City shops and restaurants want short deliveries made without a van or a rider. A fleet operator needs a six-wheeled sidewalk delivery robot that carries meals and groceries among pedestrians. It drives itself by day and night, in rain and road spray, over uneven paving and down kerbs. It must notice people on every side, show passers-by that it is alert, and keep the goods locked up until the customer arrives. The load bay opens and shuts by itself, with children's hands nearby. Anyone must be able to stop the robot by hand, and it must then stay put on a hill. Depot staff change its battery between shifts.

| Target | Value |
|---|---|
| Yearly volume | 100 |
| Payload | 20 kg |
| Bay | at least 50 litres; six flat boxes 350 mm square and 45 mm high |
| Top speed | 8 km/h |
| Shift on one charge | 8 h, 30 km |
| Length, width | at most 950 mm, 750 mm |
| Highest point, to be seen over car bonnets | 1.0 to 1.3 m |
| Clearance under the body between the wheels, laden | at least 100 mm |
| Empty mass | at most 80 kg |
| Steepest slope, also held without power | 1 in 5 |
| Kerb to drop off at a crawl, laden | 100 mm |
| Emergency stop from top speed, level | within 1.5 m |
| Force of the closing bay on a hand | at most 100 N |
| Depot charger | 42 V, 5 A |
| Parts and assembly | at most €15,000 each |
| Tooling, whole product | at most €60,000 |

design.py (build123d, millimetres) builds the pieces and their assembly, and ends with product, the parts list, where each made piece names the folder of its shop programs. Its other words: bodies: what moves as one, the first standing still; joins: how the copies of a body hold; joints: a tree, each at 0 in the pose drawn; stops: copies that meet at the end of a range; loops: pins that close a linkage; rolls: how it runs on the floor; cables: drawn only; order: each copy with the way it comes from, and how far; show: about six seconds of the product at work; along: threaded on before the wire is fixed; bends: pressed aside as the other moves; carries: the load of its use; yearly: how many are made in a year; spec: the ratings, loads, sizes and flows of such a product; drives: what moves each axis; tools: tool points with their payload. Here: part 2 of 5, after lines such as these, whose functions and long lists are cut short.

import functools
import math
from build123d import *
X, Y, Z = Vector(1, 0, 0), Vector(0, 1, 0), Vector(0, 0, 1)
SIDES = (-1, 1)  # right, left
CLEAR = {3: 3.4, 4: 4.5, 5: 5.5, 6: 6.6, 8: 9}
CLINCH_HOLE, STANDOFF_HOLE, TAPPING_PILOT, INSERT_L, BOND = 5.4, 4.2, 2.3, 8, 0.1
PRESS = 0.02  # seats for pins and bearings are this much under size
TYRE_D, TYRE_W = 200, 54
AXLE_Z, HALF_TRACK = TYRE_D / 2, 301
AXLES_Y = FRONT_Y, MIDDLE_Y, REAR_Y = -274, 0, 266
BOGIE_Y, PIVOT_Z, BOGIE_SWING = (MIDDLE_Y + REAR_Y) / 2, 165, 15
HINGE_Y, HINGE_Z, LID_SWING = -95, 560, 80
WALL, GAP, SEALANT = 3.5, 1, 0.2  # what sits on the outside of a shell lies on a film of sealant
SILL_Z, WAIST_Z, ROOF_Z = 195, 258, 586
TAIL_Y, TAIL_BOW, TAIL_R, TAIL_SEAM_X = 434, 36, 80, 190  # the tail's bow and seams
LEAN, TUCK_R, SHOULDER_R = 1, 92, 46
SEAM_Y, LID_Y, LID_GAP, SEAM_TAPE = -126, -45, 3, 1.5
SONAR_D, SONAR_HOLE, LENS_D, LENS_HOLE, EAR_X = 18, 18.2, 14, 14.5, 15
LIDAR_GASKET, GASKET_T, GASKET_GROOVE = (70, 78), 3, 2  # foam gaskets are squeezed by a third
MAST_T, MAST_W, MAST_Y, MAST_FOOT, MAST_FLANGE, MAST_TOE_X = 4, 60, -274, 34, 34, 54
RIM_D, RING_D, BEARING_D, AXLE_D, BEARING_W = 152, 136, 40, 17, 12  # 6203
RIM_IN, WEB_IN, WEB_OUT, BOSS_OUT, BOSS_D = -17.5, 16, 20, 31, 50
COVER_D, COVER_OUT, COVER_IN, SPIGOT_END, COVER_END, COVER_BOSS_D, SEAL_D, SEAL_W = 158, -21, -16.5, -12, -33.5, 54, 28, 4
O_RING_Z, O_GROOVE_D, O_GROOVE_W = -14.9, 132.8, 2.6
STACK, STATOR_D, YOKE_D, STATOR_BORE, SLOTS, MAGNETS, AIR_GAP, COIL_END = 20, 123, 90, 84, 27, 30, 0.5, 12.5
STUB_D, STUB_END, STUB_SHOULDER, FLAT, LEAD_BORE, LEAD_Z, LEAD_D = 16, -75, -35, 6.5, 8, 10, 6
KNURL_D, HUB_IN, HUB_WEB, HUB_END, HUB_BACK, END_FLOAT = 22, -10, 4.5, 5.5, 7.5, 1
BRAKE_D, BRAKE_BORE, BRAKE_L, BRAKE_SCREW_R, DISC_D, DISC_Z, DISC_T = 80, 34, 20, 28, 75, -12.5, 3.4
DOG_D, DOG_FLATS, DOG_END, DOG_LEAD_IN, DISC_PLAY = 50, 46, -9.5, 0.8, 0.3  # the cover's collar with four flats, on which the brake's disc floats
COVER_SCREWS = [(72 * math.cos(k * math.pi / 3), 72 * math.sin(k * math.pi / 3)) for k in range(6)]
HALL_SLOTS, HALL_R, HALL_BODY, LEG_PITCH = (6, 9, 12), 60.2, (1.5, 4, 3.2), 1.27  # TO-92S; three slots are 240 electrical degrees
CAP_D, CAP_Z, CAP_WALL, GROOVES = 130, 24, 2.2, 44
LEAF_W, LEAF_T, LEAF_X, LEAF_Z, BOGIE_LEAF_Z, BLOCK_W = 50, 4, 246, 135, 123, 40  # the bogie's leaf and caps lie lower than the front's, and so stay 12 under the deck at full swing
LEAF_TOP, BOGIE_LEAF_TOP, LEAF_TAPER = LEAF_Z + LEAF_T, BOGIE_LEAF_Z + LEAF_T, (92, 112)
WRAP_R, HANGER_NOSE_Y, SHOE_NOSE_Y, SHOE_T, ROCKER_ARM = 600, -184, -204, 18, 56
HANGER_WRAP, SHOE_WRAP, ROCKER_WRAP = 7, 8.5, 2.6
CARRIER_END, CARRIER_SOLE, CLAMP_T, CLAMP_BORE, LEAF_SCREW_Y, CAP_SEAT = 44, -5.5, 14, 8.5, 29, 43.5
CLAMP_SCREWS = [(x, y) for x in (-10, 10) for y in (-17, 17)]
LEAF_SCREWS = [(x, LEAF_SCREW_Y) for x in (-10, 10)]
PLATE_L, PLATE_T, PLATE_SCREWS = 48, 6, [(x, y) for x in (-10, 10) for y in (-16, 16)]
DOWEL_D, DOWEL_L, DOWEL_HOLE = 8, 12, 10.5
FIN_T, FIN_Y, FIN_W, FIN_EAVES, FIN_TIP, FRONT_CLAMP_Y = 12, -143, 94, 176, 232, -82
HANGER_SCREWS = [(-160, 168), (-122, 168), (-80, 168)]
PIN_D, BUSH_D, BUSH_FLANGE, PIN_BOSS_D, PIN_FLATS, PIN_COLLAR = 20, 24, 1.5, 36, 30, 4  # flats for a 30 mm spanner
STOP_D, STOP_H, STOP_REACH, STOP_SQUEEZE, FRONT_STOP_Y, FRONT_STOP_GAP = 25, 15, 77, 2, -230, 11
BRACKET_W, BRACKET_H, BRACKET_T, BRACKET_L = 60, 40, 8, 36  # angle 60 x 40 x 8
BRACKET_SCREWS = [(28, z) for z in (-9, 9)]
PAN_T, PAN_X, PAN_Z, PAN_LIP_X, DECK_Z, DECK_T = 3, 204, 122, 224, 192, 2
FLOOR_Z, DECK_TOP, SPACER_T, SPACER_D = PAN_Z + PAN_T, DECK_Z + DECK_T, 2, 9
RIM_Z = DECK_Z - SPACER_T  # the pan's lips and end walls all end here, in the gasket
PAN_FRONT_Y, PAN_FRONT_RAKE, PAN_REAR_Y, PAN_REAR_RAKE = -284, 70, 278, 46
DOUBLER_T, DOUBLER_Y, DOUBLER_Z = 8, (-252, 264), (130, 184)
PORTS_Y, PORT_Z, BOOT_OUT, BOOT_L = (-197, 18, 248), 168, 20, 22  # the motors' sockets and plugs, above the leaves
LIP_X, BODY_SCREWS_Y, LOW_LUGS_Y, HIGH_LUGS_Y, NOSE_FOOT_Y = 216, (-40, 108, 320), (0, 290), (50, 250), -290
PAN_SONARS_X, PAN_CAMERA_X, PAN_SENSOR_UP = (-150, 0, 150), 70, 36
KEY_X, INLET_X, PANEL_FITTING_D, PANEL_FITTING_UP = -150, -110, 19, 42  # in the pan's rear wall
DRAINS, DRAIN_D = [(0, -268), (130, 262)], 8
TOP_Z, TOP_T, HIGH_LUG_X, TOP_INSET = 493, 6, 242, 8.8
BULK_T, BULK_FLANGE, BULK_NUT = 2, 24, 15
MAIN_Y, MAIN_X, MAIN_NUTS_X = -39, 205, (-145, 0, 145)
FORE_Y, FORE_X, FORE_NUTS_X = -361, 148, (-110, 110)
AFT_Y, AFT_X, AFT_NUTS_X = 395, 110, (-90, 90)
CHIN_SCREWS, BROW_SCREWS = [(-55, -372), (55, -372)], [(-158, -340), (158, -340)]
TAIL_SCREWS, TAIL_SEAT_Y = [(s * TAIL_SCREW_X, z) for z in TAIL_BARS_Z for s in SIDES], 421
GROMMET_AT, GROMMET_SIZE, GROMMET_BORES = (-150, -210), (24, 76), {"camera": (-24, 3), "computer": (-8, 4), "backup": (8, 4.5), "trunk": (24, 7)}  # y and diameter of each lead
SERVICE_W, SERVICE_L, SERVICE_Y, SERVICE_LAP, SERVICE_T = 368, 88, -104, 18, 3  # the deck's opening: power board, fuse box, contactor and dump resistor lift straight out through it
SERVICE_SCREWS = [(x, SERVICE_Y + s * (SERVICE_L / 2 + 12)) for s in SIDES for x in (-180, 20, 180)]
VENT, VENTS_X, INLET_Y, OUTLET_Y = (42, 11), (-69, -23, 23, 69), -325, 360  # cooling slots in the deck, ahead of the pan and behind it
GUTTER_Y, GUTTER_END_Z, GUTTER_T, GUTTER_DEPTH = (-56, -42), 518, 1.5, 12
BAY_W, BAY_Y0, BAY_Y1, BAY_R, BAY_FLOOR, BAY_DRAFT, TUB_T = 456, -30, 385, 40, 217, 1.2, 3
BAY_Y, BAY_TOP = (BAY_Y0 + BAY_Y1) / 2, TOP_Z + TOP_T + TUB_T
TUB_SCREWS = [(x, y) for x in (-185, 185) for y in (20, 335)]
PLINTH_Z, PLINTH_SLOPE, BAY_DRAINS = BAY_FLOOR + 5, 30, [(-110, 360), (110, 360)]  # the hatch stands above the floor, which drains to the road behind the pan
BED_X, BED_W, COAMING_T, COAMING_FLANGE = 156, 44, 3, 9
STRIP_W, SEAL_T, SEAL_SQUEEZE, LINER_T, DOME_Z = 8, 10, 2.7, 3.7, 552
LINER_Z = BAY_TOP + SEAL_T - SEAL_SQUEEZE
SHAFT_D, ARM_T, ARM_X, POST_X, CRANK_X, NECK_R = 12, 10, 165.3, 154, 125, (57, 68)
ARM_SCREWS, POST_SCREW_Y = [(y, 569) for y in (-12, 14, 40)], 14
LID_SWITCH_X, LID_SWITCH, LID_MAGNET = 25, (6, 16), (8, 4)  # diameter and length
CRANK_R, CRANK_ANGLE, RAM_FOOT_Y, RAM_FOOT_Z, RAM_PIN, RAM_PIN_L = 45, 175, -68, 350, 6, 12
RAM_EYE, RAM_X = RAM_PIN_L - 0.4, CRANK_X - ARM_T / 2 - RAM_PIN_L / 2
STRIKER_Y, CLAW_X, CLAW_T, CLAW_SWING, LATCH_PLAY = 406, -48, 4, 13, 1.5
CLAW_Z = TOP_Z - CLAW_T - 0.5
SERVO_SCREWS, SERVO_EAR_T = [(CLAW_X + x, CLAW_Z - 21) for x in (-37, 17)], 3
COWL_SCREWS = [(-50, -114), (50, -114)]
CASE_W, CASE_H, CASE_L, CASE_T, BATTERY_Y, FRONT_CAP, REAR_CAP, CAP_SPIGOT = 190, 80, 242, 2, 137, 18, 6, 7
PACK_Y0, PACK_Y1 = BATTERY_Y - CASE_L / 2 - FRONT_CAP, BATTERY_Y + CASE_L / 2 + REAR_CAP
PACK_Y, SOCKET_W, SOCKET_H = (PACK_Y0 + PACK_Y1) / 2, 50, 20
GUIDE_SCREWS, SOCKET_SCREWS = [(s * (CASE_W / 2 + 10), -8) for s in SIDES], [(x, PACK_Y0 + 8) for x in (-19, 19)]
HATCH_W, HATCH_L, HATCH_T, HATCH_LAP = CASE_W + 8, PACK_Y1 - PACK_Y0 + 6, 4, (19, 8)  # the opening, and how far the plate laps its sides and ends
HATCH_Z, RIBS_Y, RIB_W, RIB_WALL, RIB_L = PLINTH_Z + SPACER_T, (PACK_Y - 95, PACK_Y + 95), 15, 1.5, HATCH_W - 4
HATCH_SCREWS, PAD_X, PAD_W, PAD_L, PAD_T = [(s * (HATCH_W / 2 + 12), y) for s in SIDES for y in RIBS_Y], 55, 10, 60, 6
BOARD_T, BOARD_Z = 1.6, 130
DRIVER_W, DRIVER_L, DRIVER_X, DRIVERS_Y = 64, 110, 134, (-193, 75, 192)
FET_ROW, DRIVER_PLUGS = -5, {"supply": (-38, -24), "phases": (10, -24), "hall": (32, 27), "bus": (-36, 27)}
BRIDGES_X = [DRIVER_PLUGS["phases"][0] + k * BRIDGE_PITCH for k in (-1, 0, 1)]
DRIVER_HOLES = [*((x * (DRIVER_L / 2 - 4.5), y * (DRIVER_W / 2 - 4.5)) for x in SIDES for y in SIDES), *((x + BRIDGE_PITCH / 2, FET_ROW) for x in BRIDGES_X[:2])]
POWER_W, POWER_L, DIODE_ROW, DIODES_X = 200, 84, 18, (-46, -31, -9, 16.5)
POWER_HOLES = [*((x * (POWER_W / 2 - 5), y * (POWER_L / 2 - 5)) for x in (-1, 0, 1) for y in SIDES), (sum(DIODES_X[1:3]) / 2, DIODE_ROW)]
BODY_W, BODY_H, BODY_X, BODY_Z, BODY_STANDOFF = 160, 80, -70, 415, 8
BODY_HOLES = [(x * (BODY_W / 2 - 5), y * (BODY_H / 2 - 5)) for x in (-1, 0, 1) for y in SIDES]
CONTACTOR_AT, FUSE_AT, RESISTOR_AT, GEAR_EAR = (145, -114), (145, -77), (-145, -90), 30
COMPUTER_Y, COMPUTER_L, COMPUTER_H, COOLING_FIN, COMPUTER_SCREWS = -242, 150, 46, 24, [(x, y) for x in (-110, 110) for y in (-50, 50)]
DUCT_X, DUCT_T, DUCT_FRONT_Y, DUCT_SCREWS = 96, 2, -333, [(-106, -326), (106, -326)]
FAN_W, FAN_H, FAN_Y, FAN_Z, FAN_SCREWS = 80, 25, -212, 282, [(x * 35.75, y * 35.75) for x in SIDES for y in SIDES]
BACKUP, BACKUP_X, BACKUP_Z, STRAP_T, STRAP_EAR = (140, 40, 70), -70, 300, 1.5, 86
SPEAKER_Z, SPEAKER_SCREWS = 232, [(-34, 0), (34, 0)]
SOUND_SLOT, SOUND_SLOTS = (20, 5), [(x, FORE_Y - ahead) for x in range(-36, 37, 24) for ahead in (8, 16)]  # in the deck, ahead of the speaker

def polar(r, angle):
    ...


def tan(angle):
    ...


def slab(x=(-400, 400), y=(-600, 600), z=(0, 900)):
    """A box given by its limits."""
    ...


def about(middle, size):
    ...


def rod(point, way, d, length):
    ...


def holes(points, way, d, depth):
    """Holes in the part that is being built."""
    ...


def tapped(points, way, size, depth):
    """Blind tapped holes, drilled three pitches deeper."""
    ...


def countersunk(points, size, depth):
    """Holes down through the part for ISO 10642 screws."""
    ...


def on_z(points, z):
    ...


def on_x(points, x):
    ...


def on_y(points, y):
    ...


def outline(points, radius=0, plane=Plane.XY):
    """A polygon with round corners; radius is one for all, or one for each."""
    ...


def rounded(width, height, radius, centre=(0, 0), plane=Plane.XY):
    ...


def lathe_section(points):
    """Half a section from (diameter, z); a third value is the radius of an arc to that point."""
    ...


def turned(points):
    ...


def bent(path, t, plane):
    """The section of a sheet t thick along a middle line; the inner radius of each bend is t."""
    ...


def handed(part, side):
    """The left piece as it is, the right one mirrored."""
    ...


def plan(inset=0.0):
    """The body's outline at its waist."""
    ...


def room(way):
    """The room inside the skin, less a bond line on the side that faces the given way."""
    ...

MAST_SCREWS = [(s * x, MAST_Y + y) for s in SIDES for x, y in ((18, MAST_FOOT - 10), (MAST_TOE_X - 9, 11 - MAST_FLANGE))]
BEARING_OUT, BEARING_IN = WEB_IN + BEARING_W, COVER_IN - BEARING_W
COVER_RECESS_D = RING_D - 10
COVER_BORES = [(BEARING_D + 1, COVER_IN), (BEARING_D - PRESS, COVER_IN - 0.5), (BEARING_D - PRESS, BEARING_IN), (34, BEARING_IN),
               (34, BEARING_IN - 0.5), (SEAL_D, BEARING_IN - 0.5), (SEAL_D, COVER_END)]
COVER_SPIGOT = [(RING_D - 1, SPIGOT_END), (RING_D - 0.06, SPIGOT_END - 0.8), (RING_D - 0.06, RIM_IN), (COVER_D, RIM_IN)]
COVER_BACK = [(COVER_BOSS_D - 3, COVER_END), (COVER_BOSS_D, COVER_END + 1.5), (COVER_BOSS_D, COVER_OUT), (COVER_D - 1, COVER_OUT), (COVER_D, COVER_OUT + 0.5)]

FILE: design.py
BRAKE_SCREWS, BRAKE_LEAD = [polar(BRAKE_SCREW_R, angle) for angle in (60, 180, 300)], polar(BRAKE_SCREW_R, -25)


def dog_plan(z, play=0.0):
    with BuildSketch(Plane.XY.offset(z)) as shape:
        Circle((DOG_D + play) / 2)
        Rectangle(DOG_FLATS + play, DOG_FLATS + play, mode=Mode.INTERSECT)
    return shape.sketch.face()


def make_motor_cover():
    """Its collar turns the brake's disc. The chamfer centres the disc, and the cover is turned until the flats drop in."""
    with BuildPart() as cover:
        extrude(dog_plan(COVER_IN), DOG_END - COVER_IN)
        chamfer(cover.edges().group_by(Axis.Z)[-1], DOG_LEAD_IN)
        holes([(0, 0, COVER_IN)], Z, COVER_BORES[0][0], DOG_END - COVER_IN)
        revolve(lathe_section([(COVER_RECESS_D, SPIGOT_END), (COVER_RECESS_D, COVER_IN), *COVER_BORES, *COVER_BACK, *COVER_SPIGOT[::-1]]), Axis.Z)
        add(sleeve(O_GROOVE_D, RING_D + 2, *about(O_RING_Z, O_GROOVE_W)), mode=Mode.SUBTRACT)
        holes(on_z(COVER_SCREWS, COVER_OUT), Z, CLEAR[4], RIM_IN - COVER_OUT)
    return cover.part


# The outer rings turn under the load and are pressed in. The inner rings slide on, and a wave washer takes up the end float
AXLE_END, COLLAR, STEP_D, SEAT_D = BEARING_OUT - 0.5, 24, KNURL_D - 0.6, AXLE_D - 0.01  # 6203 on g6
AXLE_OUTER = [(AXLE_D - 1.4, AXLE_END), (SEAT_D, AXLE_END - 0.7), (SEAT_D, WEB_IN - END_FLOAT), (STEP_D, WEB_IN - END_FLOAT), (STEP_D, HUB_END), (KNURL_D + 0.06, HUB_END - 1), (KNURL_D + 0.06, HUB_IN), (COLLAR, HUB_IN)]
AXLE_INNER = [(STUB_D - 2, STUB_END), (STUB_D - 0.03, STUB_END + 1), (STUB_D - 0.03, STUB_SHOULDER), (SEAT_D, STUB_SHOULDER + 1), (SEAT_D, COVER_IN), (COLLAR, COVER_IN)]


def make_axle():
    """The fixed axle: knurled for the stator's hub, flatted for the clamp, bored for the leads. It is stainless, and hard where the seal runs."""
    with BuildPart() as axle:
        revolve(lathe_section([(0, AXLE_END), *AXLE_OUTER, *AXLE_INNER[::-1], (0, STUB_END)]), Axis.Z)
        add(slab((FLAT, 20), (-20, 20), (STUB_END, STUB_SHOULDER)), mode=Mode.SUBTRACT)
        holes([(0, 0, STUB_END)], Z, LEAD_BORE, LEAD_Z + LEAD_BORE / 2 - STUB_END)
        holes([(0, 0, LEAD_Z)], X, LEAD_BORE, COLLAR)
    return axle.part


HUB_MOUTH, CUP_D, HUB_BOSS_D = -STACK / 2 - 2, BRAKE_D + 0.1, BRAKE_BORE - 1
HUB_CUP = [(CUP_D + 1, HUB_MOUTH), (CUP_D, HUB_MOUTH + 0.5), (CUP_D, HUB_WEB), (HUB_BOSS_D, HUB_WEB), (HUB_BOSS_D, HUB_IN), (KNURL_D + 1, HUB_IN), (KNURL_D, HUB_IN + 0.5)]
HUB_RECESS = [(26, HUB_BACK), (26, HUB_END), (KNURL_D, HUB_END)]  # room for the leads' bush
HUB_SEAT = [(STATOR_BORE - 1, HUB_BACK), (STATOR_BORE - 0.06, HUB_BACK - 0.5), (STATOR_BORE - 0.06, -STACK / 2), (STATOR_BORE + 4, -STACK / 2), (STATOR_BORE + 4, HUB_MOUTH)]


def make_stator_hub():
    """The stator sits on it, the brake in its cup."""
    with BuildPart() as hub:
        revolve(lathe_section([*HUB_CUP, *HUB_RECESS[::-1], *HUB_SEAT]), Axis.Z)
        holes(on_z(BRAKE_SCREWS, HUB_WEB), Z, CLEAR[3], HUB_BACK - HUB_WEB)
        holes(on_z([BRAKE_LEAD], HUB_WEB), Z, 6, HUB_BACK - HUB_WEB)
    return hub.part


def make_brake_body():
    """Coil, springs, armature and end plate; the disc runs in the slot between the last two."""
    mouth, low, high = HUB_WEB - BRAKE_L, DISC_Z - 0.1, DISC_Z + DISC_T + 0.1
    with BuildPart() as body:
        revolve(lathe_section([(BRAKE_BORE, HUB_WEB), (BRAKE_D - 1, HUB_WEB), (BRAKE_D, HUB_WEB - 0.5), (BRAKE_D, mouth), (58, mouth), (58, low), (DISC_D + 1, low), (DISC_D + 1, high), (BRAKE_BORE, high)]), Axis.Z)
        holes(on_z(BRAKE_SCREWS, HUB_WEB), -Z, 3, 6)
    return body.part


def make_brake_disc():
    with BuildPart() as disc:
        add(rod((0, 0, DISC_Z), Z, DISC_D, DISC_T))
        extrude(dog_plan(DISC_Z, DISC_PLAY), DISC_T, mode=Mode.SUBTRACT)
    return disc.part


def make_wave_washer():
    """Drawn 0.3 into the bearing's inner ring, which it presses."""
    rise, t = END_FLOAT + 0.3, 0.3
    with BuildPart() as washer:
        with BuildSketch(Plane.XZ):
            with BuildLine():
                for z in (0, t):
                    ThreePointArc((-STEP_D / 2, z), (0, z + rise - t), (STEP_D / 2, z))
                for s in SIDES:
                    Line((s * STEP_D / 2, 0), (s * STEP_D / 2, t))
            make_face()
        extrude(amount=STEP_D, both=True)
        add(sleeve(AXLE_D + 0.3, STEP_D - 0.1, -1, 3), mode=Mode.INTERSECT)
    return washer.part


def sleeve(bore, outside, z0, z1):
    return turned([(bore, z0), (outside, z0), (outside, z1), (bore, z1)])


def cylinder(d, z0, z1):
    return turned([(0, z0), (d, z0), (d, z1), (0, z1)])


HALL_ANGLES = [(slot + 0.5) * 360 / SLOTS for slot in HALL_SLOTS]
HALL_SPREAD, HALL_Z = [angle - HALL_ANGLES[1] for angle in HALL_ANGLES], STACK / 2 - 0.2


def make_stator_core():
    """Three slots are notched for the Hall sensors, which so read the rotor's own magnets."""
    root, tip = YOKE_D / 2, STATOR_D / 2 - 2.5
    with BuildPart() as core:
        with BuildSketch(Plane.XY.offset(-STACK / 2)):
            Circle(root)
            with PolarLocations(0, SLOTS):
                Polygon((root - 1, -2.8), (tip, -2.8), (tip, -5.8), (tip + 4, -6.1), (tip + 4, 6.1), (tip, 5.8), (tip, 2.8), (root - 1, 2.8), align=None)
            Circle(STATOR_D / 2, mode=Mode.INTERSECT)
            Circle(STATOR_BORE / 2, mode=Mode.SUBTRACT)
        extrude(amount=STACK)
        notch = slab((HALL_R - HALL_BODY[0] / 2 - BOND, STATOR_D), about(0, HALL_BODY[1] + 2 * BOND), (HALL_Z - HALL_BODY[2] - BOND, STACK))
        add([notch.rotate(Axis.Z, angle) for angle in HALL_ANGLES], mode=Mode.SUBTRACT)
    return core.part


def make_stator_winding():
    root = YOKE_D / 2 + 0.3
    with BuildPart() as coil:
        with BuildSketch(Plane.YZ.offset(root)):
            RectangleRounded(10, 2 * COIL_END, 3)
            Rectangle(5.8, STACK, mode=Mode.SUBTRACT)
        extrude(amount=12.5)
    with BuildPart() as winding:
        with PolarLocations(0, SLOTS):
            add(coil.part)
        add(sleeve(2 * root - 3, 2 * root + 3, STACK / 2 + 0.2, COIL_END - 0.2))  # the phase links
    return winding.part


def make_magnet_ring():
    with BuildPart() as ring:
        with BuildSketch(Plane.XY.offset(-STACK / 2 - 1)):
            Circle(RING_D / 2 - 0.03)
            Circle(STATOR_D / 2 + AIR_GAP, mode=Mode.SUBTRACT)
            with PolarLocations(STATOR_D / 2 + 1.5, MAGNETS):
                Rectangle(4, 1.2, mode=Mode.SUBTRACT)
        extrude(amount=STACK + 2)
    return ring.part


def make_hall_sensor():
    (t, w, h) = HALL_BODY
    with BuildPart() as sensor:
        add(slab(about(0, t), about(0, w), (-h, 0)))
        add([slab(about(0, 0.4), about(k * LEG_PITCH, 0.4), (0, 5)) for k in (-1, 0, 1)])
    return sensor.part


def hall_plan():
    """Just small enough to pass through the magnets."""
    half = HALL_SPREAD[-1] + 7
    with BuildSketch() as shape:
        Circle(STATOR_D / 2 + 0.3)
        Circle(28, mode=Mode.SUBTRACT)
        Polygon((0, 0), polar(90, -half), (90, 0), polar(90, half), align=None, mode=Mode.INTERSECT)
    return shape.sketch.face()


def board(shape, screws):
    with BuildPart() as pcb:
        extrude(shape, BOARD_T, dir=Z)
        holes(on_z(screws, 0), Z, 3.2, BOARD_T)
    return pcb.part


def make_hall_board():
    with BuildPart() as pcb:
        extrude(hall_plan(), BOARD_T, dir=Z)
        holes([(Rot(0, 0, angle) * Pos(HALL_R, k * LEG_PITCH)).position for angle in HALL_SPREAD for k in (-1, 0, 1)], Z, 0.75, BOARD_T)
    return pcb.part


def tyre_body(deep=0.0):
    r, half = TYRE_D / 2 - deep, TYRE_W / 2 - deep
    with BuildPart() as tyre:
        with BuildSketch(Plane.XZ):
            with BuildLine():
                Spline((CAP_D / 2 + 1, CAP_Z - deep), (78, half), (92, 18 - deep), (r, 0), (93, deep - 17.5), (COVER_D / 2 + 1, -half + 1))
                Polyline((COVER_D / 2 + 1, -half + 1), (COVER_D / 2 + 0.3, RIM_IN), (RIM_D / 2, RIM_IN), (RIM_D / 2, WEB_OUT), (CAP_D / 2 - 4, WEB_OUT), (CAP_D / 2 - 4, CAP_Z - deep), (CAP_D / 2 + 1, CAP_Z - deep))
            make_face()
        revolve(axis=Axis.Z)
    return tyre.part


def make_tyre():
    """Solid rubber, round in the crown, with fine slanted grooves in both shoulders."""
    groove = [(85, 27), (85.5, 22.3), (90.5, 18), (95, 12), (98.2, 5), (102, 5), (102, 27)]
    with BuildPart() as tyre:
        add(tyre_body())
        cutters = [Solid.extrude(outline([(r, s * z) for r, z in groove], plane=Plane.XZ.offset(-1.2)), -Y * 2.4).rotate(Axis((94, 0, 0), Z), 22) for s in SIDES]
        add([c.rotate(Axis.Z, (k + 0.25 + j / 2) * 360 / GROOVES) for j, c in enumerate(cutters) for k in range(GROOVES)], mode=Mode.SUBTRACT)
    return tyre.part


CAP_OUTSIDE = [(CAP_D, CAP_Z), (CAP_D - 0.05, CAP_Z + 1), (CAP_D - 2, CAP_Z + 2.5), (102, 31, -45), (96, 31), (92, 33), (74, 33.4), (71, 34), (0, 34)]


def make_hub_cap():
    """Its collar is pushed over the O-ring on the rim's boss, until its edge lies on the tyre; a blade prises it off."""
    under, bore = 34 - CAP_WALL, BOSS_D + 0.2
    collar = [(bore - 1.2, under), (bore - 0.1, under - 0.55, 0.55), (bore + 0.04, CAP_Z + 0.6), (bore + 1, CAP_Z), (bore + 2.1, CAP_Z), (bore + 2.3, under - 0.55), (bore + 3.4, under, 0.55)]
    with BuildPart() as cap:
        revolve(lathe_section([*CAP_OUTSIDE, (0, under), *collar, (70, under), (73, 31.2), (90, 30.8), (94, 28.8), (102, 28.8), (CAP_D - 5.5, CAP_Z + 1.1, 43), (CAP_D - 5, CAP_Z)]), Axis.Z)
    return cap.part


# ================================================================ suspension
LEAF_SEAT, BOGIE_SEAT = LEAF_Z - AXLE_Z, BOGIE_LEAF_Z - AXLE_Z


def carrier_profile(seat):
    return outline([(-28, CARRIER_SOLE), (36, CARRIER_SOLE), (CARRIER_END, 4), (CARRIER_END, seat), (14, seat), (-28, min(21, seat - 4))], [2, 2, 6, 1, 12, 6], Plane.YZ)


def carrier(seat):
    """The axle lies in its bore; the leaf lies on its top."""
    with BuildPart() as piece:
        extrude(carrier_profile(seat), BLOCK_W / 2, both=True)
        holes([(-BLOCK_W / 2, 0, 0)], X, STUB_D, BLOCK_W)
        tapped(on_z(CLAMP_SCREWS, CARRIER_SOLE), Z, 8, 16)
        tapped(on_z(LEAF_SCREWS, seat), -Z, 8, 20)
    return piece.part


def make_front_carrier():
    return carrier(LEAF_SEAT)


def make_bogie_carrier():
    return carrier(BOGIE_SEAT)


def clamp_plan():
    return rounded(BLOCK_W, 58, 5, plane=Plane.XY.offset(-FLAT - CLAMP_T))


def make_axle_clamp():
    """Bears on the axle's flat, 1 mm clear of the carrier."""
    with BuildPart() as clamp:
        extrude(clamp_plan(), CLAMP_T)
        holes(on_z(CLAMP_SCREWS, -FLAT - CLAMP_T), Z, CLEAR[8], CLAMP_T)
        holes(on_z(CLAMP_SCREWS, -FLAT - CLAMP_T), Z, 14, CLAMP_BORE)
    return clamp.part


def carrier_cap_profile():
    sole = LEAF_SEAT + LEAF_T
    return outline([(14, sole), (CARRIER_END, sole), (CARRIER_END, 44), (16, 52.5), (-12, 52.5), (-12, 47)], [12, 1, 3, 12, 2, 2], Plane.YZ)


def make_carrier_cap():
    with BuildPart() as cap:
        extrude(carrier_cap_profile(), BLOCK_W / 2, both=True)
        holes(on_z(LEAF_SCREWS, LEAF_SEAT), Z, CLEAR[8], 20)
        holes(on_z(LEAF_SCREWS, CAP_SEAT), Z, 15, 20)
    return cap.part


def leaf(shape, clamp_y, screws):
    with BuildPart() as piece:
        extrude(shape, LEAF_T)
        holes(on_z([*screws, *((x, clamp_y + y) for x, y in PLATE_SCREWS)], 0), Z, 8.5, LEAF_T)
        holes([(0, clamp_y, 0)], Z, DOWEL_D + 0.2, LEAF_T)
    return piece.part


def make_front_leaf(width=LEAF_W):
    y0, y1 = FRONT_Y - CARRIER_END, FRONT_CLAMP_Y + PLATE_L / 2
    return leaf(rounded(width, y1 - y0, 4, (0, (y0 + y1) / 2)), FRONT_CLAMP_Y, [(x, FRONT_Y - y) for x, y in LEAF_SCREWS])


def make_bogie_leaf(width=LEAF_W):
    """Its ends narrow to the carriers' width, and so pass the motors' covers."""
    reach = REAR_Y - BOGIE_Y
    quarter = [(width / 2, LEAF_TAPER[0]), (BLOCK_W / 2, LEAF_TAPER[1]), (BLOCK_W / 2, reach + CARRIER_END)]
    half = [*quarter, *((-x, y) for x, y in quarter[::-1])]
    return leaf(outline([*half, *((-x, -y) for x, y in half)], [40, 40, 4, 4, 40, 40] * 2), 0, [(x, s * (reach + y)) for s in SIDES for x, y in LEAF_SCREWS])


def make_leaf_plate():
    with BuildPart() as plate:
        extrude(rounded(BLOCK_W, PLATE_L + 4, 4), PLATE_T)
        holes(on_z(PLATE_SCREWS, 0), Z, CLEAR[8], PLATE_T)
    return plate.part


def wrap(start, end, angle, z=LEAF_TOP):
    """The corner that WRAP_R rounds, and the end, of a sole that leaves the leaf at start and turns away through the angle."""
    corner = start + math.copysign(WRAP_R * tan(abs(angle) / 2), end - start)
    return [(corner, z), (end, z + abs(end - corner) * tan(angle))]


def shoe_profile():
    y0, y1 = about(FRONT_CLAMP_Y, PLATE_L)
    return outline([(y1 + 2, LEAF_Z), *wrap(y0, SHOE_NOSE_Y, -SHOE_WRAP, LEAF_Z), (SHOE_NOSE_Y, LEAF_Z - SHOE_T), (y1 + 2, LEAF_Z - SHOE_T)], [1, WRAP_R, 2, 3, 3], Plane.YZ)


def make_rebound_shoe():
    """Clamps the front leaf from below, and backs it when the wheel hangs or strikes a kerb."""
    screws = [(x, FRONT_CLAMP_Y + y, LEAF_Z - SHOE_T) for x, y in PLATE_SCREWS]
    with BuildPart() as shoe:
        extrude(shoe_profile(), BLOCK_W / 2, both=True)
        holes(screws, Z, CLEAR[8], SHOE_T)
        holes(screws, Z, 14, SHOE_T - PLATE_T)
    return shoe.part


def rocker_profiles():
    """The core that lies under the body, and the pointed cheek that rises outside it."""
    arm = [*wrap(PLATE_L / 2, ROCKER_ARM, ROCKER_WRAP, BOGIE_LEAF_TOP), (ROCKER_ARM, 151)]
    both = lambda half, tip: [*half, *tip, *((-y, z) for y, z in half[::-1])]
    return (outline(both([*arm, (12, 186)], []), [WRAP_R, 3, 6, 12, 12, 6, 3, WRAP_R], Plane.YZ),
            outline(both([*arm, (FIN_W / 2, FIN_EAVES)], [(0, FIN_TIP)]), [WRAP_R, 3, 6, 14, 9, 14, 6, 3, WRAP_R], Plane.YZ))


def make_rocker():
    core, fin = rocker_profiles()
    with BuildPart() as rocker:
        extrude(core, BLOCK_W / 2, both=True)
        extrude(fin.moved(Pos(BLOCK_W / 2, 0, 0)), FIN_T, dir=-X)
        holes([(-BLOCK_W / 2, 0, PIVOT_Z)], X, BUSH_D, BLOCK_W)
        tapped(on_z(PLATE_SCREWS, BOGIE_LEAF_TOP), Z, 8, 17)
        holes([(0, 0, BOGIE_LEAF_TOP)], Z, DOWEL_D - PRESS, DOWEL_HOLE)
    return rocker.part


def hanger_profiles():
    """As the rocker's."""
    y0, y1 = about(FRONT_CLAMP_Y, PLATE_L)
    back, front = [(y1, 184), (y1, LEAF_TOP)], FIN_Y - FIN_W / 2
    return (outline([*back, *wrap(y0, HANGER_NOSE_Y, HANGER_WRAP), (HANGER_NOSE_Y, FIN_EAVES - 4), (HANGER_NOSE_Y + 10, 184)], [8, 1, WRAP_R, 4, 6, 6], Plane.YZ),
            outline([*back, *wrap(y0, front, HANGER_WRAP), (front, FIN_EAVES), (FIN_Y, FIN_TIP), (FIN_Y + 40, 184)], [8, 1, WRAP_R, 4, 14, 9, 12], Plane.YZ))


@functools.cache
def hanger():
    core, fin = hanger_profiles()
    outer = LEAF_X + BLOCK_W / 2
    with BuildPart() as piece:
        extrude(core.moved(Pos(PAN_X, 0, 0)), outer - PAN_X, dir=X)
        extrude(fin.moved(Pos(outer, 0, 0)), FIN_T, dir=-X)
        tapped(on_x(HANGER_SCREWS, PAN_X), X, 8, 21)
        tapped([(LEAF_X + x, FRONT_CLAMP_Y + y, LEAF_TOP) for x, y in PLATE_SCREWS], Z, 8, 17)
        holes([(LEAF_X, FRONT_CLAMP_Y, LEAF_TOP)], Z, DOWEL_D - PRESS, DOWEL_HOLE)
    return piece.part


def make_left_hanger():
    return handed(hanger(), 1)


def make_right_hanger():
    return handed(hanger(), -1)


PIN_SHOULDER, PIN_END, PIN_TAIL = LEAF_X - BLOCK_W / 2 - BUSH_FLANGE - 0.15 - PAN_X, LEAF_X + BLOCK_W / 2 + BUSH_FLANGE + 0.15 - PAN_X, -37
PIN_JOURNAL = [(PIN_D - 2, PIN_END), (PIN_D - 0.03, PIN_END - 1), (PIN_D - 0.03, PIN_SHOULDER), (PIN_BOSS_D - 2, PIN_SHOULDER), (PIN_BOSS_D, PIN_SHOULDER - 1)]
PIN_STUD = [(13, PIN_TAIL), (16, PIN_TAIL + 1.5), (16, 0), (PIN_BOSS_D, 0)]


def make_pivot_pin():
    """A spanner from below holds it by its flats while the lock nut is run on or off."""
    with BuildPart() as pin:
        revolve(lathe_section([(0, PIN_END), *PIN_JOURNAL, *PIN_STUD[::-1], (0, PIN_TAIL)]), Axis.Z)
        add([slab((s * PIN_FLATS / 2, s * PIN_BOSS_D), about(0, PIN_BOSS_D), (PIN_COLLAR, PIN_END)) for s in SIDES], mode=Mode.SUBTRACT)
        tapped([(0, 0, PIN_END)], -Z, 8, 18)
    return pin.part


BUSH_OUTSIDE = [(BUSH_D - 1, -16), (BUSH_D + 0.08, -15), (BUSH_D + 0.08, 0), (30, 0), (30, BUSH_FLANGE)]
BUSH_BORE = PIN_D + 0.15  # the bush's bore closes by 0.08 as it is pressed in


def make_pivot_bush():
    with BuildPart() as bush:
        revolve(lathe_section([(BUSH_BORE, -16), *BUSH_OUTSIDE, (BUSH_BORE, BUSH_FLANGE)]), Axis.Z)
    return bush.part


STOP_SEAT = (LEAF_X - PAN_X, BRACKET_T, 0)


def make_stop_bracket():
    """Holds a rubber buffer over the middle of the leaf. x runs out from the pan, y down."""
    with BuildPart() as bracket:
        extrude(outline([(0, 0), (BRACKET_W, 0), (BRACKET_W, BRACKET_T), (BRACKET_T, BRACKET_T), (BRACKET_T, BRACKET_H), (0, BRACKET_H)]), BRACKET_L / 2, both=True)
        holes(on_x(BRACKET_SCREWS, 0), X, CLEAR[8], BRACKET_T)
        holes([STOP_SEAT], -Y, 6, BRACKET_T)
    return bracket.part


def make_bump_stop():
    """A rubber buffer on its M6 stud."""
    return turned([(0, -BRACKET_T), (6, -BRACKET_T), (6, 0), (STOP_D, 0), (STOP_D, STOP_H), (0, STOP_H)])


# The underside of each buffer. The bogie's two lean, so that its leaf meets them square, 1.5 degrees before the end of its swing
STOPS = [Pos(0, FRONT_STOP_Y, LEAF_TOP + FRONT_STOP_GAP),
         *(Pos(0, BOGIE_Y, PIVOT_Z) * Rot(s * BOGIE_SWING, 0, 0) * Pos(0, s * STOP_REACH, BOGIE_LEAF_TOP - STOP_SQUEEZE - PIVOT_Z) for s in SIDES)]
STOP_SCREWS = [tuple((stop * Pos(0, along, STOP_H + BRACKET_T - down)).position)[1:] for stop in STOPS for down, along in BRACKET_SCREWS]
PORTS = [(y, PORT_Z) for y in PORTS_Y]

# ================================================================ pan and frame
DRIVERS = [Location((s * DRIVER_X, y, BOARD_Z), (0, 0, -90 * s)) for s in SIDES for y in DRIVERS_Y]
POWER = Pos(0, SERVICE_Y, BOARD_Z)
HOT_SPOTS = [*(place * Pos(x, FET_ROW) for place in DRIVERS for x in BRIDGES_X), *(POWER * Pos(x, DIODE_ROW) * Rot(0, 0, 90) for x in DIODES_X)]
BOARD_SCREWS = [*(place * Pos(x, y) for place in DRIVERS for x, y in DRIVER_HOLES), *(POWER * Pos(x, y) for x, y in POWER_HOLES)]
GUIDES = [Location((0, PACK_Y0, FLOOR_Z), (0, 0, 180)), Pos(0, PACK_Y1, FLOOR_Z)]
FLOOR_STUDS = [*(tuple((place * Pos(x, y)).position)[:2] for place in GUIDES for x, y in GUIDE_SCREWS), *((x + s * GEAR_EAR, y) for x, y in (CONTACTOR_AT, FUSE_AT, RESISTOR_AT) for s in SIDES)]
# Fuses, contactor and power board lie under the service cover. For the drivers the body lifts off the pan: its screws come out from below, and four leads are unplugged
BODY_SCREWS, LOW_LUG_SCREWS, NOSE_SCREWS = ([(s * LIP_X, y) for s in SIDES for y in ys] for ys in (BODY_SCREWS_Y, LOW_LUGS_Y, [NOSE_FOOT_Y]))
PAN_FACE = Plane((0, PAN_FRONT_Y, PAN_Z + PAN_T / 2), x_dir=X, z_dir=(0, *polar(1, 270 - PAN_FRONT_RAKE))).offset(PAN_T / 2)  # the front wall's outer face
PAN_BACK = Plane((0, PAN_REAR_Y, PAN_Z + PAN_T / 2), x_dir=X, z_dir=(0, *polar(1, 270 + PAN_REAR_RAKE))).offset(PAN_T / 2)

KEY, INLET = FITTINGS = [PAN_BACK.location * Pos(x, -PANEL_FITTING_UP) for x in (KEY_X, INLET_X)]


def on_pan(x, z=0.0):
    return PAN_FACE.location * Pos(x, PAN_SENSOR_UP, z)


def make_pan():
    """A folded tray; the gaps at its four corners are filled with sealant up to the rim."""
    middle, wall, flat, lip = PAN_Z + PAN_T / 2, PAN_X - PAN_T / 2, PAN_X - 2 * PAN_T, RIM_Z - PAN_T / 2
    run = lambda rake, z: (z - middle) / tan(rake)
    y0, y1 = PAN_FRONT_Y + 1.5 * PAN_T * tan(PAN_FRONT_RAKE / 2), PAN_REAR_Y - 1.5 * PAN_T * tan(PAN_REAR_RAKE / 2)
    low, high = FLOOR_Z + PAN_T + 1, RIM_Z - 2 * PAN_T - 1
    front, rear = (RIM_Z - polar(PAN_T / 2, rake)[0] for rake in (PAN_FRONT_RAKE, PAN_REAR_RAKE))
    ahead, astern = (lambda z: PAN_FRONT_Y - run(PAN_FRONT_RAKE, z) - 1.5), (lambda z: PAN_REAR_Y + run(PAN_REAR_RAKE, z) + 2)
    side = [(y0, PAN_Z), (y1, PAN_Z), (y1, low), (astern(low), low), (astern(high), high), (astern(high), RIM_Z), (ahead(high), RIM_Z), (ahead(high), high), (ahead(low), low), (y0, low)]
    with BuildPart() as pan:
        extrude(bent([(-PAN_LIP_X, lip), (-wall, lip), (-wall, middle), (wall, middle), (wall, lip), (PAN_LIP_X, lip)], PAN_T, Plane.XZ), 400, both=True)
        extrude(outline(side, plane=Plane.YZ), 300, both=True, mode=Mode.INTERSECT)
        extrude(bent([(PAN_FRONT_Y - run(PAN_FRONT_RAKE, front), front), (PAN_FRONT_Y, middle), (PAN_REAR_Y, middle), (PAN_REAR_Y + run(PAN_REAR_RAKE, rear), rear)], PAN_T, Plane.YZ), flat, both=True)
        for points, d in (([(BOGIE_Y, PIVOT_Z)], 16.3), (PORTS, 16.5), ([*HANGER_SCREWS, *STOP_SCREWS], CLEAR[8])):
            holes(on_x(points, -PAN_X), X, d, 2 * PAN_X)
        holes(on_z([*BODY_SCREWS, *LOW_LUG_SCREWS, *NOSE_SCREWS], RIM_Z), -Z, CLEAR[4], PAN_T)
        holes([p.position for p in BOARD_SCREWS], -Z, STANDOFF_HOLE, 10)
        for points, d in ((FLOOR_STUDS, 4), (SOCKET_SCREWS, CLEAR[4]), (DRAINS, DRAIN_D)):
            holes(on_z(points, PAN_Z), Z, d, PAN_T)
        for xs, d in ((PAN_SONARS_X, SONAR_HOLE), ([PAN_CAMERA_X], LENS_HOLE), (about(PAN_CAMERA_X, 2 * EAR_X), STANDOFF_HOLE)):
            holes([on_pan(x).position for x in xs], -PAN_FACE.z_dir, d, PAN_T)
        holes([place.position for place in FITTINGS], -PAN_BACK.z_dir, PANEL_FITTING_D + 0.2, PAN_T)
    return pan.part


def make_pan_gasket():
    """Stuck under the deck. The lips and end walls squeeze it by a third, as far as the spacers let them."""
    front, rear = (y + s * (RIM_Z - FLOOR_Z) / tan(rake) for s, y, rake in ((-1, PAN_FRONT_Y, PAN_FRONT_RAKE), (1, PAN_REAR_Y, PAN_REAR_RAKE)))
    middle, length = (front + rear) / 2, rear - front
    with BuildPart() as gasket:
        extrude(rounded(2 * PAN_LIP_X, length + 14, 5, (0, middle)), GASKET_T)
        extrude(rounded(2 * (PAN_X - PAN_T), length - 14, 3, (0, middle)), GASKET_T, mode=Mode.SUBTRACT)
        holes(on_z([*BODY_SCREWS, *LOW_LUG_SCREWS, *NOSE_SCREWS], 0), Z, SPACER_D, GASKET_T)
    return gasket.part


def make_doubler():
    with BuildPart() as doubler:
        extrude(outline([(DOUBLER_Y[0], DOUBLER_Z[0]), (DOUBLER_Y[1], DOUBLER_Z[0]), (DOUBLER_Y[1], DOUBLER_Z[1]), (DOUBLER_Y[0], DOUBLER_Z[1])], 6, Plane.YZ), DOUBLER_T / 2, both=True)
        extrude(rounded(64, 28, 12, (-30, sum(DOUBLER_Z) / 2), Plane.YZ), DOUBLER_T, both=True, mode=Mode.SUBTRACT)
        for points, d in (([(BOGIE_Y, PIVOT_Z)], 16.1), (STOP_SCREWS, 8), (PORTS, 16), (HANGER_SCREWS, CLEAR[8])):
            holes(on_x(points, -DOUBLER_T), X, d, 2 * DOUBLER_T)
    return doubler.part


BULKHEADS = [(MAIN_Y, MAIN_NUTS_X, 1), (FORE_Y, FORE_NUTS_X, 1), (AFT_Y, AFT_NUTS_X, -1)]  # y, its screws' x, and the way its foot points
FOOT_SCREWS = [(x, y + way * BULK_NUT) for y, xs, way in BULKHEADS for x in xs]
HEAD_SCREWS = [(x, y - way * BULK_NUT) for y, xs, way in BULKHEADS for x in xs]
COMPUTER_FEET = [(x, COMPUTER_Y + y) for x, y in COMPUTER_SCREWS]
DECK_NUTS = [*FOOT_SCREWS, *COMPUTER_FEET, *DUCT_SCREWS, *SERVICE_SCREWS, *LOW_LUG_SCREWS]
POST_HOLE = 7.1


def battery_well(grow=0.0):
    return rounded(CASE_W + 6 + 2 * grow, PACK_Y1 - PACK_Y0 + 6 + 2 * grow, 4 + grow, (0, PACK_Y))


def service_plan(grow=0.0, z=0.0):
    return rounded(SERVICE_W + 2 * grow, SERVICE_L + 2 * grow, 6 + min(grow, 7), (0, SERVICE_Y), Plane.XY.offset(z))


def grommet_plan(grow=0.0, z=0.0):
    return rounded(GROMMET_SIZE[0] + 2 * grow, GROMMET_SIZE[1] + 2 * grow, 10 + grow, GROMMET_AT, Plane.XY.offset(z))


def drip_notches(x):
    """Under the gutter's ends."""
    return [rounded(40, 12, 3, (s * (x + 20), GUTTER_Y[0] + 3)) for s in SIDES]


def make_deck():
    with BuildPart() as deck:
        extrude(plan(26.5).moved(Pos(0, 0, DECK_Z)), DECK_T)
        extrude([battery_well(), service_plan(), grommet_plan(), *drip_notches(PAN_LIP_X + 1)], 400, dir=Z, mode=Mode.SUBTRACT)
        extrude([*(rounded(*SOUND_SLOT, 2, centre) for centre in SOUND_SLOTS), *(rounded(*VENT, 4, (x, y)) for x in VENTS_X for y in (INLET_Y, OUTLET_Y))], 400, mode=Mode.SUBTRACT)
        holes(on_z([*NOSE_SCREWS, *CHIN_SCREWS], DECK_Z), Z, CLEAR[4], DECK_T)
        holes(on_z([*DECK_NUTS, *BODY_SCREWS], DECK_Z), Z, CLINCH_HOLE, DECK_T)
        for points, d in ((TUB_SCREWS, POST_HOLE), (HATCH_SCREWS, 3.2), (BAY_DRAINS, DRAIN_D + 2)):
            holes(on_z(points, DECK_Z), Z, d, DECK_T)
        holes(on_z(BROW_SCREWS, DECK_Z), Z, 11, DECK_T)  # a long driver reaches the brow's screws through these
    return deck.part


def make_service_cover():
    with BuildPart() as cover:
        extrude(service_plan(SERVICE_LAP), SERVICE_T)
        holes(on_z(SERVICE_SCREWS, 0), Z, CLEAR[4], SERVICE_T)
    return cover.part


def make_air_duct():
    """Leads outside air up from the deck's slots and along the computer's fins to the fan, which drives it round the tub and out at the tail."""
    (front, back), lid, t = about(COMPUTER_Y, COMPUTER_L), DECK_TOP + COMPUTER_H, DUCT_T
    top, step = lid + COOLING_FIN + 1 + t, FAN_Y - FAN_W / 2 - 6
    section = lambda w, drop: outline([(DUCT_FRONT_Y + w, DECK_TOP - drop), (front - 0.2 - w, DECK_TOP - drop), (front - 0.2 - w, lid - drop), (back - 1 - w, lid - drop), (back - 1 - w, FAN_Z - w), (step + w / 2, FAN_Z - w),
                                       (step + top - FAN_Z + w / 2, top - w), (DUCT_FRONT_Y + w, top - w)], [0, 0, 0, 0, 4 - w, 0, 0, 14 - w], Plane.YZ)
    screws = [(x, FAN_Y + y, FAN_Z) for x, y in FAN_SCREWS]
    with BuildPart() as duct:
        extrude(section(0, 0), DUCT_X, both=True)
        extrude(section(t, 0), DUCT_X - t, both=True, mode=Mode.SUBTRACT)
        add([slab((math.copysign(DUCT_X - 1, x), x + math.copysign(7, x)), about(y, 14), (DECK_TOP, DECK_TOP + 3)) for x, y in DUCT_SCREWS])
        add([rod(p, -Z, 8, 9) for p in screws])
        holes([(0, FAN_Y, FAN_Z)], -Z, FAN_W - 4, t)
        holes(screws, -Z, TAPPING_PILOT, 9)
        holes(on_z(DUCT_SCREWS, DECK_TOP), Z, CLEAR[4], 3)
    return duct.part


def bulkhead(y, xs, way, half):
    """A Z of sheet between deck and top plate."""
    low, high = DECK_TOP + BULK_T / 2, TOP_Z - BULK_T / 2
    with BuildPart() as piece:
        extrude(bent([(y + way * BULK_FLANGE, low), (y, low), (y, high), (y - way * (BULK_FLANGE - 2), high)], BULK_T, Plane.YZ), half, both=True)
        holes([(x, y + way * BULK_NUT, DECK_TOP) for x in xs], Z, CLEAR[4], BULK_T)
        holes([(x, y - way * BULK_NUT, TOP_Z) for x in xs], -Z, CLINCH_HOLE, BULK_T)
    return piece.part


RAM_FOOT_X = RAM_X + RAM_PIN_L / 2
RAM_FOOT_SCREWS = [(RAM_FOOT_X + 26, RAM_FOOT_Z + z) for z in (-50, 0)]
STRAP_SCREWS = [(BACKUP_X + s * STRAP_EAR, BACKUP_Z) for s in SIDES]
BODY_STANDOFFS = [(BODY_X + x, BODY_Z + z) for x, z in BODY_HOLES]


def make_main_bulkhead():
    with BuildPart() as piece:
        add(bulkhead(*BULKHEADS[0], MAIN_X))
        for size, centre in (((70, 90), (60, 415)), ((110, 50), (130, 245))):
            extrude(rounded(*size, 20, centre, Plane.XZ), 100, mode=Mode.SUBTRACT)
        holes(on_y([*RAM_FOOT_SCREWS, *STRAP_SCREWS], MAIN_Y - 2), Y, CLINCH_HOLE, 4)
        holes(on_y(BODY_STANDOFFS, MAIN_Y - 2), Y, STANDOFF_HOLE, 4)
    return piece.part


def make_fore_bulkhead():
    with BuildPart() as piece:
        add(bulkhead(*BULKHEADS[1], FORE_X))
        extrude(rounded(190, 130, 20, (0, 400), Plane.XZ), 400, mode=Mode.SUBTRACT)
        holes(on_y([(x, SPEAKER_Z + z) for x, z in SPEAKER_SCREWS], FORE_Y - 2), Y, STANDOFF_HOLE, 4)
        holes([(0, FORE_Y - 2, SPEAKER_Z)], Y, 50, 4)
    return piece.part


def make_aft_bulkhead():
    with BuildPart() as piece:
        add(bulkhead(*BULKHEADS[2], AFT_X))
        extrude(rounded(140, 70, 2, (0, TOP_Z + 25), Plane.XZ.offset(-380)), 50, dir=Y, mode=Mode.SUBTRACT)  # room for the latch
        extrude(rounded(130, 70, 15, (0, 345), Plane.XZ), 500, dir=Y, mode=Mode.SUBTRACT)
        holes(on_y([*TAIL_SCREWS, *SERVO_SCREWS], AFT_Y - 2), Y, CLINCH_HOLE, 4)
    return piece.part


def bay_plan(grow, z=0.0):
    return rounded(BAY_W + 2 * grow, BAY_Y1 - BAY_Y0 + 2 * grow, BAY_R + grow, (0, BAY_Y), Plane.XY.offset(z))


LUG_SCREWS = [(s * HIGH_LUG_X, y) for s in SIDES for y in HIGH_LUGS_Y]
POST_SCREWS = [(s * POST_X, HINGE_Y + k * POST_SCREW_Y) for s in SIDES for k in SIDES]
STRIKER_HOLE = [(0, STRIKER_Y + 2)]


def make_top_plate():
    """Ties the bulkheads, rings the bay, and carries hinge and mast."""
    front, narrow = FORE_Y - BULK_FLANGE + 2, 216
    half = [(FORE_X, front), (narrow, -325), (narrow, SEAM_Y + 18), (270, SEAM_Y + 18), (270, 450)]
    with BuildPart() as plate:
        extrude(plan(TOP_INSET).moved(Pos(0, 0, TOP_Z)), TOP_T)
        extrude(outline([*half, *((-x, y) for x, y in half[::-1])], [10, 20, 8, 0, 0, 0, 0, 8, 20, 10]), 600, mode=Mode.INTERSECT)
        windows = [bay_plan(6.5), rounded(44, 44, 12, (0, MAST_Y - 36)), rounded(34, 72, 8, (RAM_X + 4, HINGE_Y - 21)), rounded(30, 30, 12, (0, -165))]
        windows += [*(rounded(14, 28, 4, (s * (ARM_X + 1), HINGE_Y + 20)) for s in SIDES), *drip_notches(238)]
        for window in windows:
            extrude(window, 600, mode=Mode.SUBTRACT)
        countersunk(on_z([*HEAD_SCREWS, *LUG_SCREWS], TOP_Z + TOP_T), 4, TOP_T)
        for points, d in (([*COWL_SCREWS, *MAST_SCREWS, *BROW_SCREWS], CLEAR[4]), (POST_SCREWS, CLEAR[5]), (STRIKER_HOLE, 16), ([(CLAW_X, STRIKER_Y)], 8), ([(LID_SWITCH_X, STRIKER_Y)], LID_SWITCH[0] + 2 * BOND)):
            holes(on_z(points, TOP_Z), Z, d, TOP_T)
    return plate.part


# ================================================================ bay and lid
def floor_edges(body, count):
    """The edges round (1) or between (2) the faces that look down."""
    floor = [f.edges() for f in body.faces() if f.normal_at().Z < -0.5]
    return [e for e in body.edges() if sum(e in edges for edges in floor) == count]


def tub_plug(wall=0.0):
    """The bay's room with a slice of the plane at its rim; with a wall, the tub's outside."""
    rim, depth, rise = BAY_TOP - wall, BAY_TOP - BAY_FLOOR, PLINTH_Z - BAY_FLOOR
    ledge = 3 - wall * tan(PLINTH_SLOPE / 2)
    half, back = HATCH_W / 2 + HATCH_LAP[0] + ledge, PACK_Y + HATCH_L / 2 + HATCH_LAP[1] + ledge
    plinth = [rounded(2 * (half + grow), 2 * (back + grow), 14 + ledge + grow, plane=Plane.XY.offset(PLINTH_Z - wall - down)) for down in (0, rise + 1) for grow in [down / tan(PLINTH_SLOPE)]]
    with BuildPart() as plug:
        extrude(bay_plan(wall - depth * tan(BAY_DRAFT), BAY_FLOOR - wall), depth, taper=-BAY_DRAFT)
        loft(plinth, ruled=True, mode=Mode.SUBTRACT)
        for z, r in ((BAY_FLOOR, 12 + wall), (PLINTH_Z, 9 - wall)):
            fillet([e for e in floor_edges(plug, 2) if abs(e.center().Z - z + wall) < 0.01], r)
        fillet(floor_edges(plug, 1), 10 + wall)
        mouth = plug.edges().group_by(Axis.Z)[-1]
        add(slab((-270, 270), (-70, 440), (rim, rim + 5)))
        fillet([e for e in plug.edges() if any((e.center() - m.center()).length < 0.01 for m in mouth)], 6 - wall)
    return plug.part


def flange_plan(inset, front):
    return (plan(inset) & Face.make_rect(600, 600, Plane((0, front + 300, 0)))).face()


def tub_flange():
    return flange_plan(TOP_INSET, BAY_Y0 - 16)


def hatch_plan(grow=0.0, z=0.0):
    return rounded(HATCH_W + 2 * grow, HATCH_L + 2 * grow, 6 + grow, (0, PACK_Y), Plane.XY.offset(z))


def make_tub():
    with BuildPart() as tub:
        add(tub_plug(TUB_T))
        add(tub_plug(), mode=Mode.SUBTRACT)
        extrude(tub_flange(), BAY_TOP, dir=Z, mode=Mode.INTERSECT)
        extrude(hatch_plan(), PLINTH_Z + 1, mode=Mode.SUBTRACT)
        holes([*on_z(TUB_SCREWS, BAY_FLOOR), *on_z(HATCH_SCREWS, PLINTH_Z)], -Z, CLEAR[4], TUB_T)
        holes(on_z(BAY_DRAINS, BAY_FLOOR), -Z, DRAIN_D, TUB_T)
        holes(on_z(STRIKER_HOLE, BAY_TOP), -Z, 16, TUB_T)
    return tub.part


def make_tub_bed():
    with BuildPart() as bed:
        extrude(rounded(BED_W, 346, 10), BAY_FLOOR - TUB_T - DECK_TOP)
    return bed.part


def make_hatch():
    """Closes the bay's floor over the battery. Four screws draw it on to spacers, which leave its gasket squeezed by a third."""
    with BuildPart() as hatch:
        extrude(rounded(HATCH_W + 2 * HATCH_LAP[0], HATCH_L + 2 * HATCH_LAP[1], 14, (0, PACK_Y)), HATCH_T)
        countersunk(on_z(HATCH_SCREWS, HATCH_T), 4, HATCH_T)
    return hatch.part


def make_hatch_rib():
    """Square tube, bonded under the hatch from screw to screw. It holds the battery down on two foam pads."""
    with BuildPart() as rib:
        with BuildSketch(Plane.YZ):
            Rectangle(RIB_W, RIB_W)
            Rectangle(RIB_W - 2 * RIB_WALL, RIB_W - 2 * RIB_WALL, mode=Mode.SUBTRACT)
        extrude(amount=RIB_L / 2, both=True)
    return rib.part


def foam_ring(inner, outer, height):
    """A length of foam strip, stuck down all round."""
    with BuildPart() as ring:
        extrude(outer, height, dir=Z)
        extrude(inner, height, dir=Z, mode=Mode.SUBTRACT)
    return ring.part


def make_lid_seal():
    return foam_ring(bay_plan(6), bay_plan(6 + STRIP_W), SEAL_T)


def make_hatch_gasket():
    return foam_ring(hatch_plan(1), hatch_plan(7), GASKET_T)


def make_cover_gasket():
    return foam_ring(service_plan(1), service_plan(7), GASKET_T)


def make_coaming():
    """Backs the tub under the hatch's gasket, takes the hatch's screws in blind inserts, and keeps water on the deck out of the battery's well."""
    height = PLINTH_Z - TUB_T - DECK_TOP
    with BuildPart() as coaming:
        extrude(battery_well(COAMING_T), height)
        extrude([battery_well(COAMING_FLANGE).moved(Pos(0, 0, z)) for z in (0, height - COAMING_T)], COAMING_T)
        extrude([rounded(2 * x + 12, 12, 5, (0, y)) for x, y in HATCH_SCREWS if x > 0], height)
        extrude(battery_well(), height, mode=Mode.SUBTRACT)
        holes(on_z(HATCH_SCREWS, height), -Z, 5, INSERT_L + 2)
        holes(on_z(HATCH_SCREWS, 0), Z, TAPPING_PILOT, 12.5)
    return coaming.part


def make_bay_drain():
    """Its spout passes through the deck, so that nothing runs inside the body. The lips at its end are drawn open"""
    end = DECK_Z - 6 - BAY_FLOOR
    return turned([(5, end), (DRAIN_D - 1, end), (DRAIN_D, end + 3), (DRAIN_D, 0), (13, 0), (12, 0.6), (5, 0.6)])


def liner_plug(wall=0.0):
    """The dome under the liner with a slice of the plane at its rim; with a wall, the liner's top."""
    rim, slope = LINER_Z + wall, 28
    with BuildPart() as plug:
        extrude(bay_plan(wall * tan(45 - slope / 2) - 4, rim), DOME_Z - LINER_Z, taper=slope)
        fillet(plug.edges().group_by(Axis.Z)[-1], 8 + wall)
        foot = plug.edges().group_by(Axis.Z)[0]
        add(slab((-270, 270), (-70, 440), (rim - 5, rim)))
        fillet([e for e in plug.edges() if any((e.center() - m.center()).length < 0.01 for m in foot)], 7 - wall)
    return plug.part


def liner_flange():
    return flange_plan(WALL + (LINER_Z + LINER_T - WAIST_Z) * tan(LEAN) + BOND, LID_Y + LID_GAP / 2)


def make_liner():
    with BuildPart() as liner:
        add(liner_plug(LINER_T))
        add(liner_plug(), mode=Mode.SUBTRACT)
        extrude(liner_flange().moved(Pos(0, 0, LINER_Z)), 100, dir=Z, mode=Mode.INTERSECT)
        holes([(0, STRIKER_Y, LINER_Z)], Z, CLEAR[5], LINER_T)
    return liner.part


BEAM_X, ARM_END = ARM_X - ARM_T / 2, ARM_SCREWS[-1][0] + 8


def make_lid_beam():
    with BuildPart() as beam:
        add([slab((-BEAM_X, BEAM_X), (-22, 16), (561, ROOF_Z)), *(slab((s * BEAM_X, s * (BEAM_X - 16)), (16, ARM_END), (561, ROOF_Z)) for s in SIDES)])
        add(room(Z), mode=Mode.INTERSECT)
        add(slab((-BEAM_X + 16, BEAM_X - 16), (-19, 13), (555, 575)), mode=Mode.SUBTRACT)
        for s in SIDES:
            holes(on_x(ARM_SCREWS, s * BEAM_X), -X * s, 5, INSERT_L + 2)
    return beam.part


def make_striker_block():
    base = LINER_Z + LINER_T
    with BuildPart() as block:
        add(slab((-35, 35), (STRIKER_Y - 9, TAIL_Y), (base, base + 16)))
        add(room(Y), mode=Mode.INTERSECT)
        holes([(0, STRIKER_Y, base)], Z, 6, INSERT_L + 3)
        holes([(LID_SWITCH_X, STRIKER_Y, base)], Z, LID_MAGNET[0] + 2 * BOND, LID_MAGNET[1])
    return block.part


STRIKER_SEAT, STRIKER_D, STRIKER_THREAD_END = CLAW_Z - LATCH_PLAY - LINER_Z, 11, -6
STRIKER_SHANK = [(4, 11), (5, 10.5), (5, STRIKER_SEAT), (STRIKER_D - 1, STRIKER_SEAT), (STRIKER_D, STRIKER_SEAT - 0.5)]
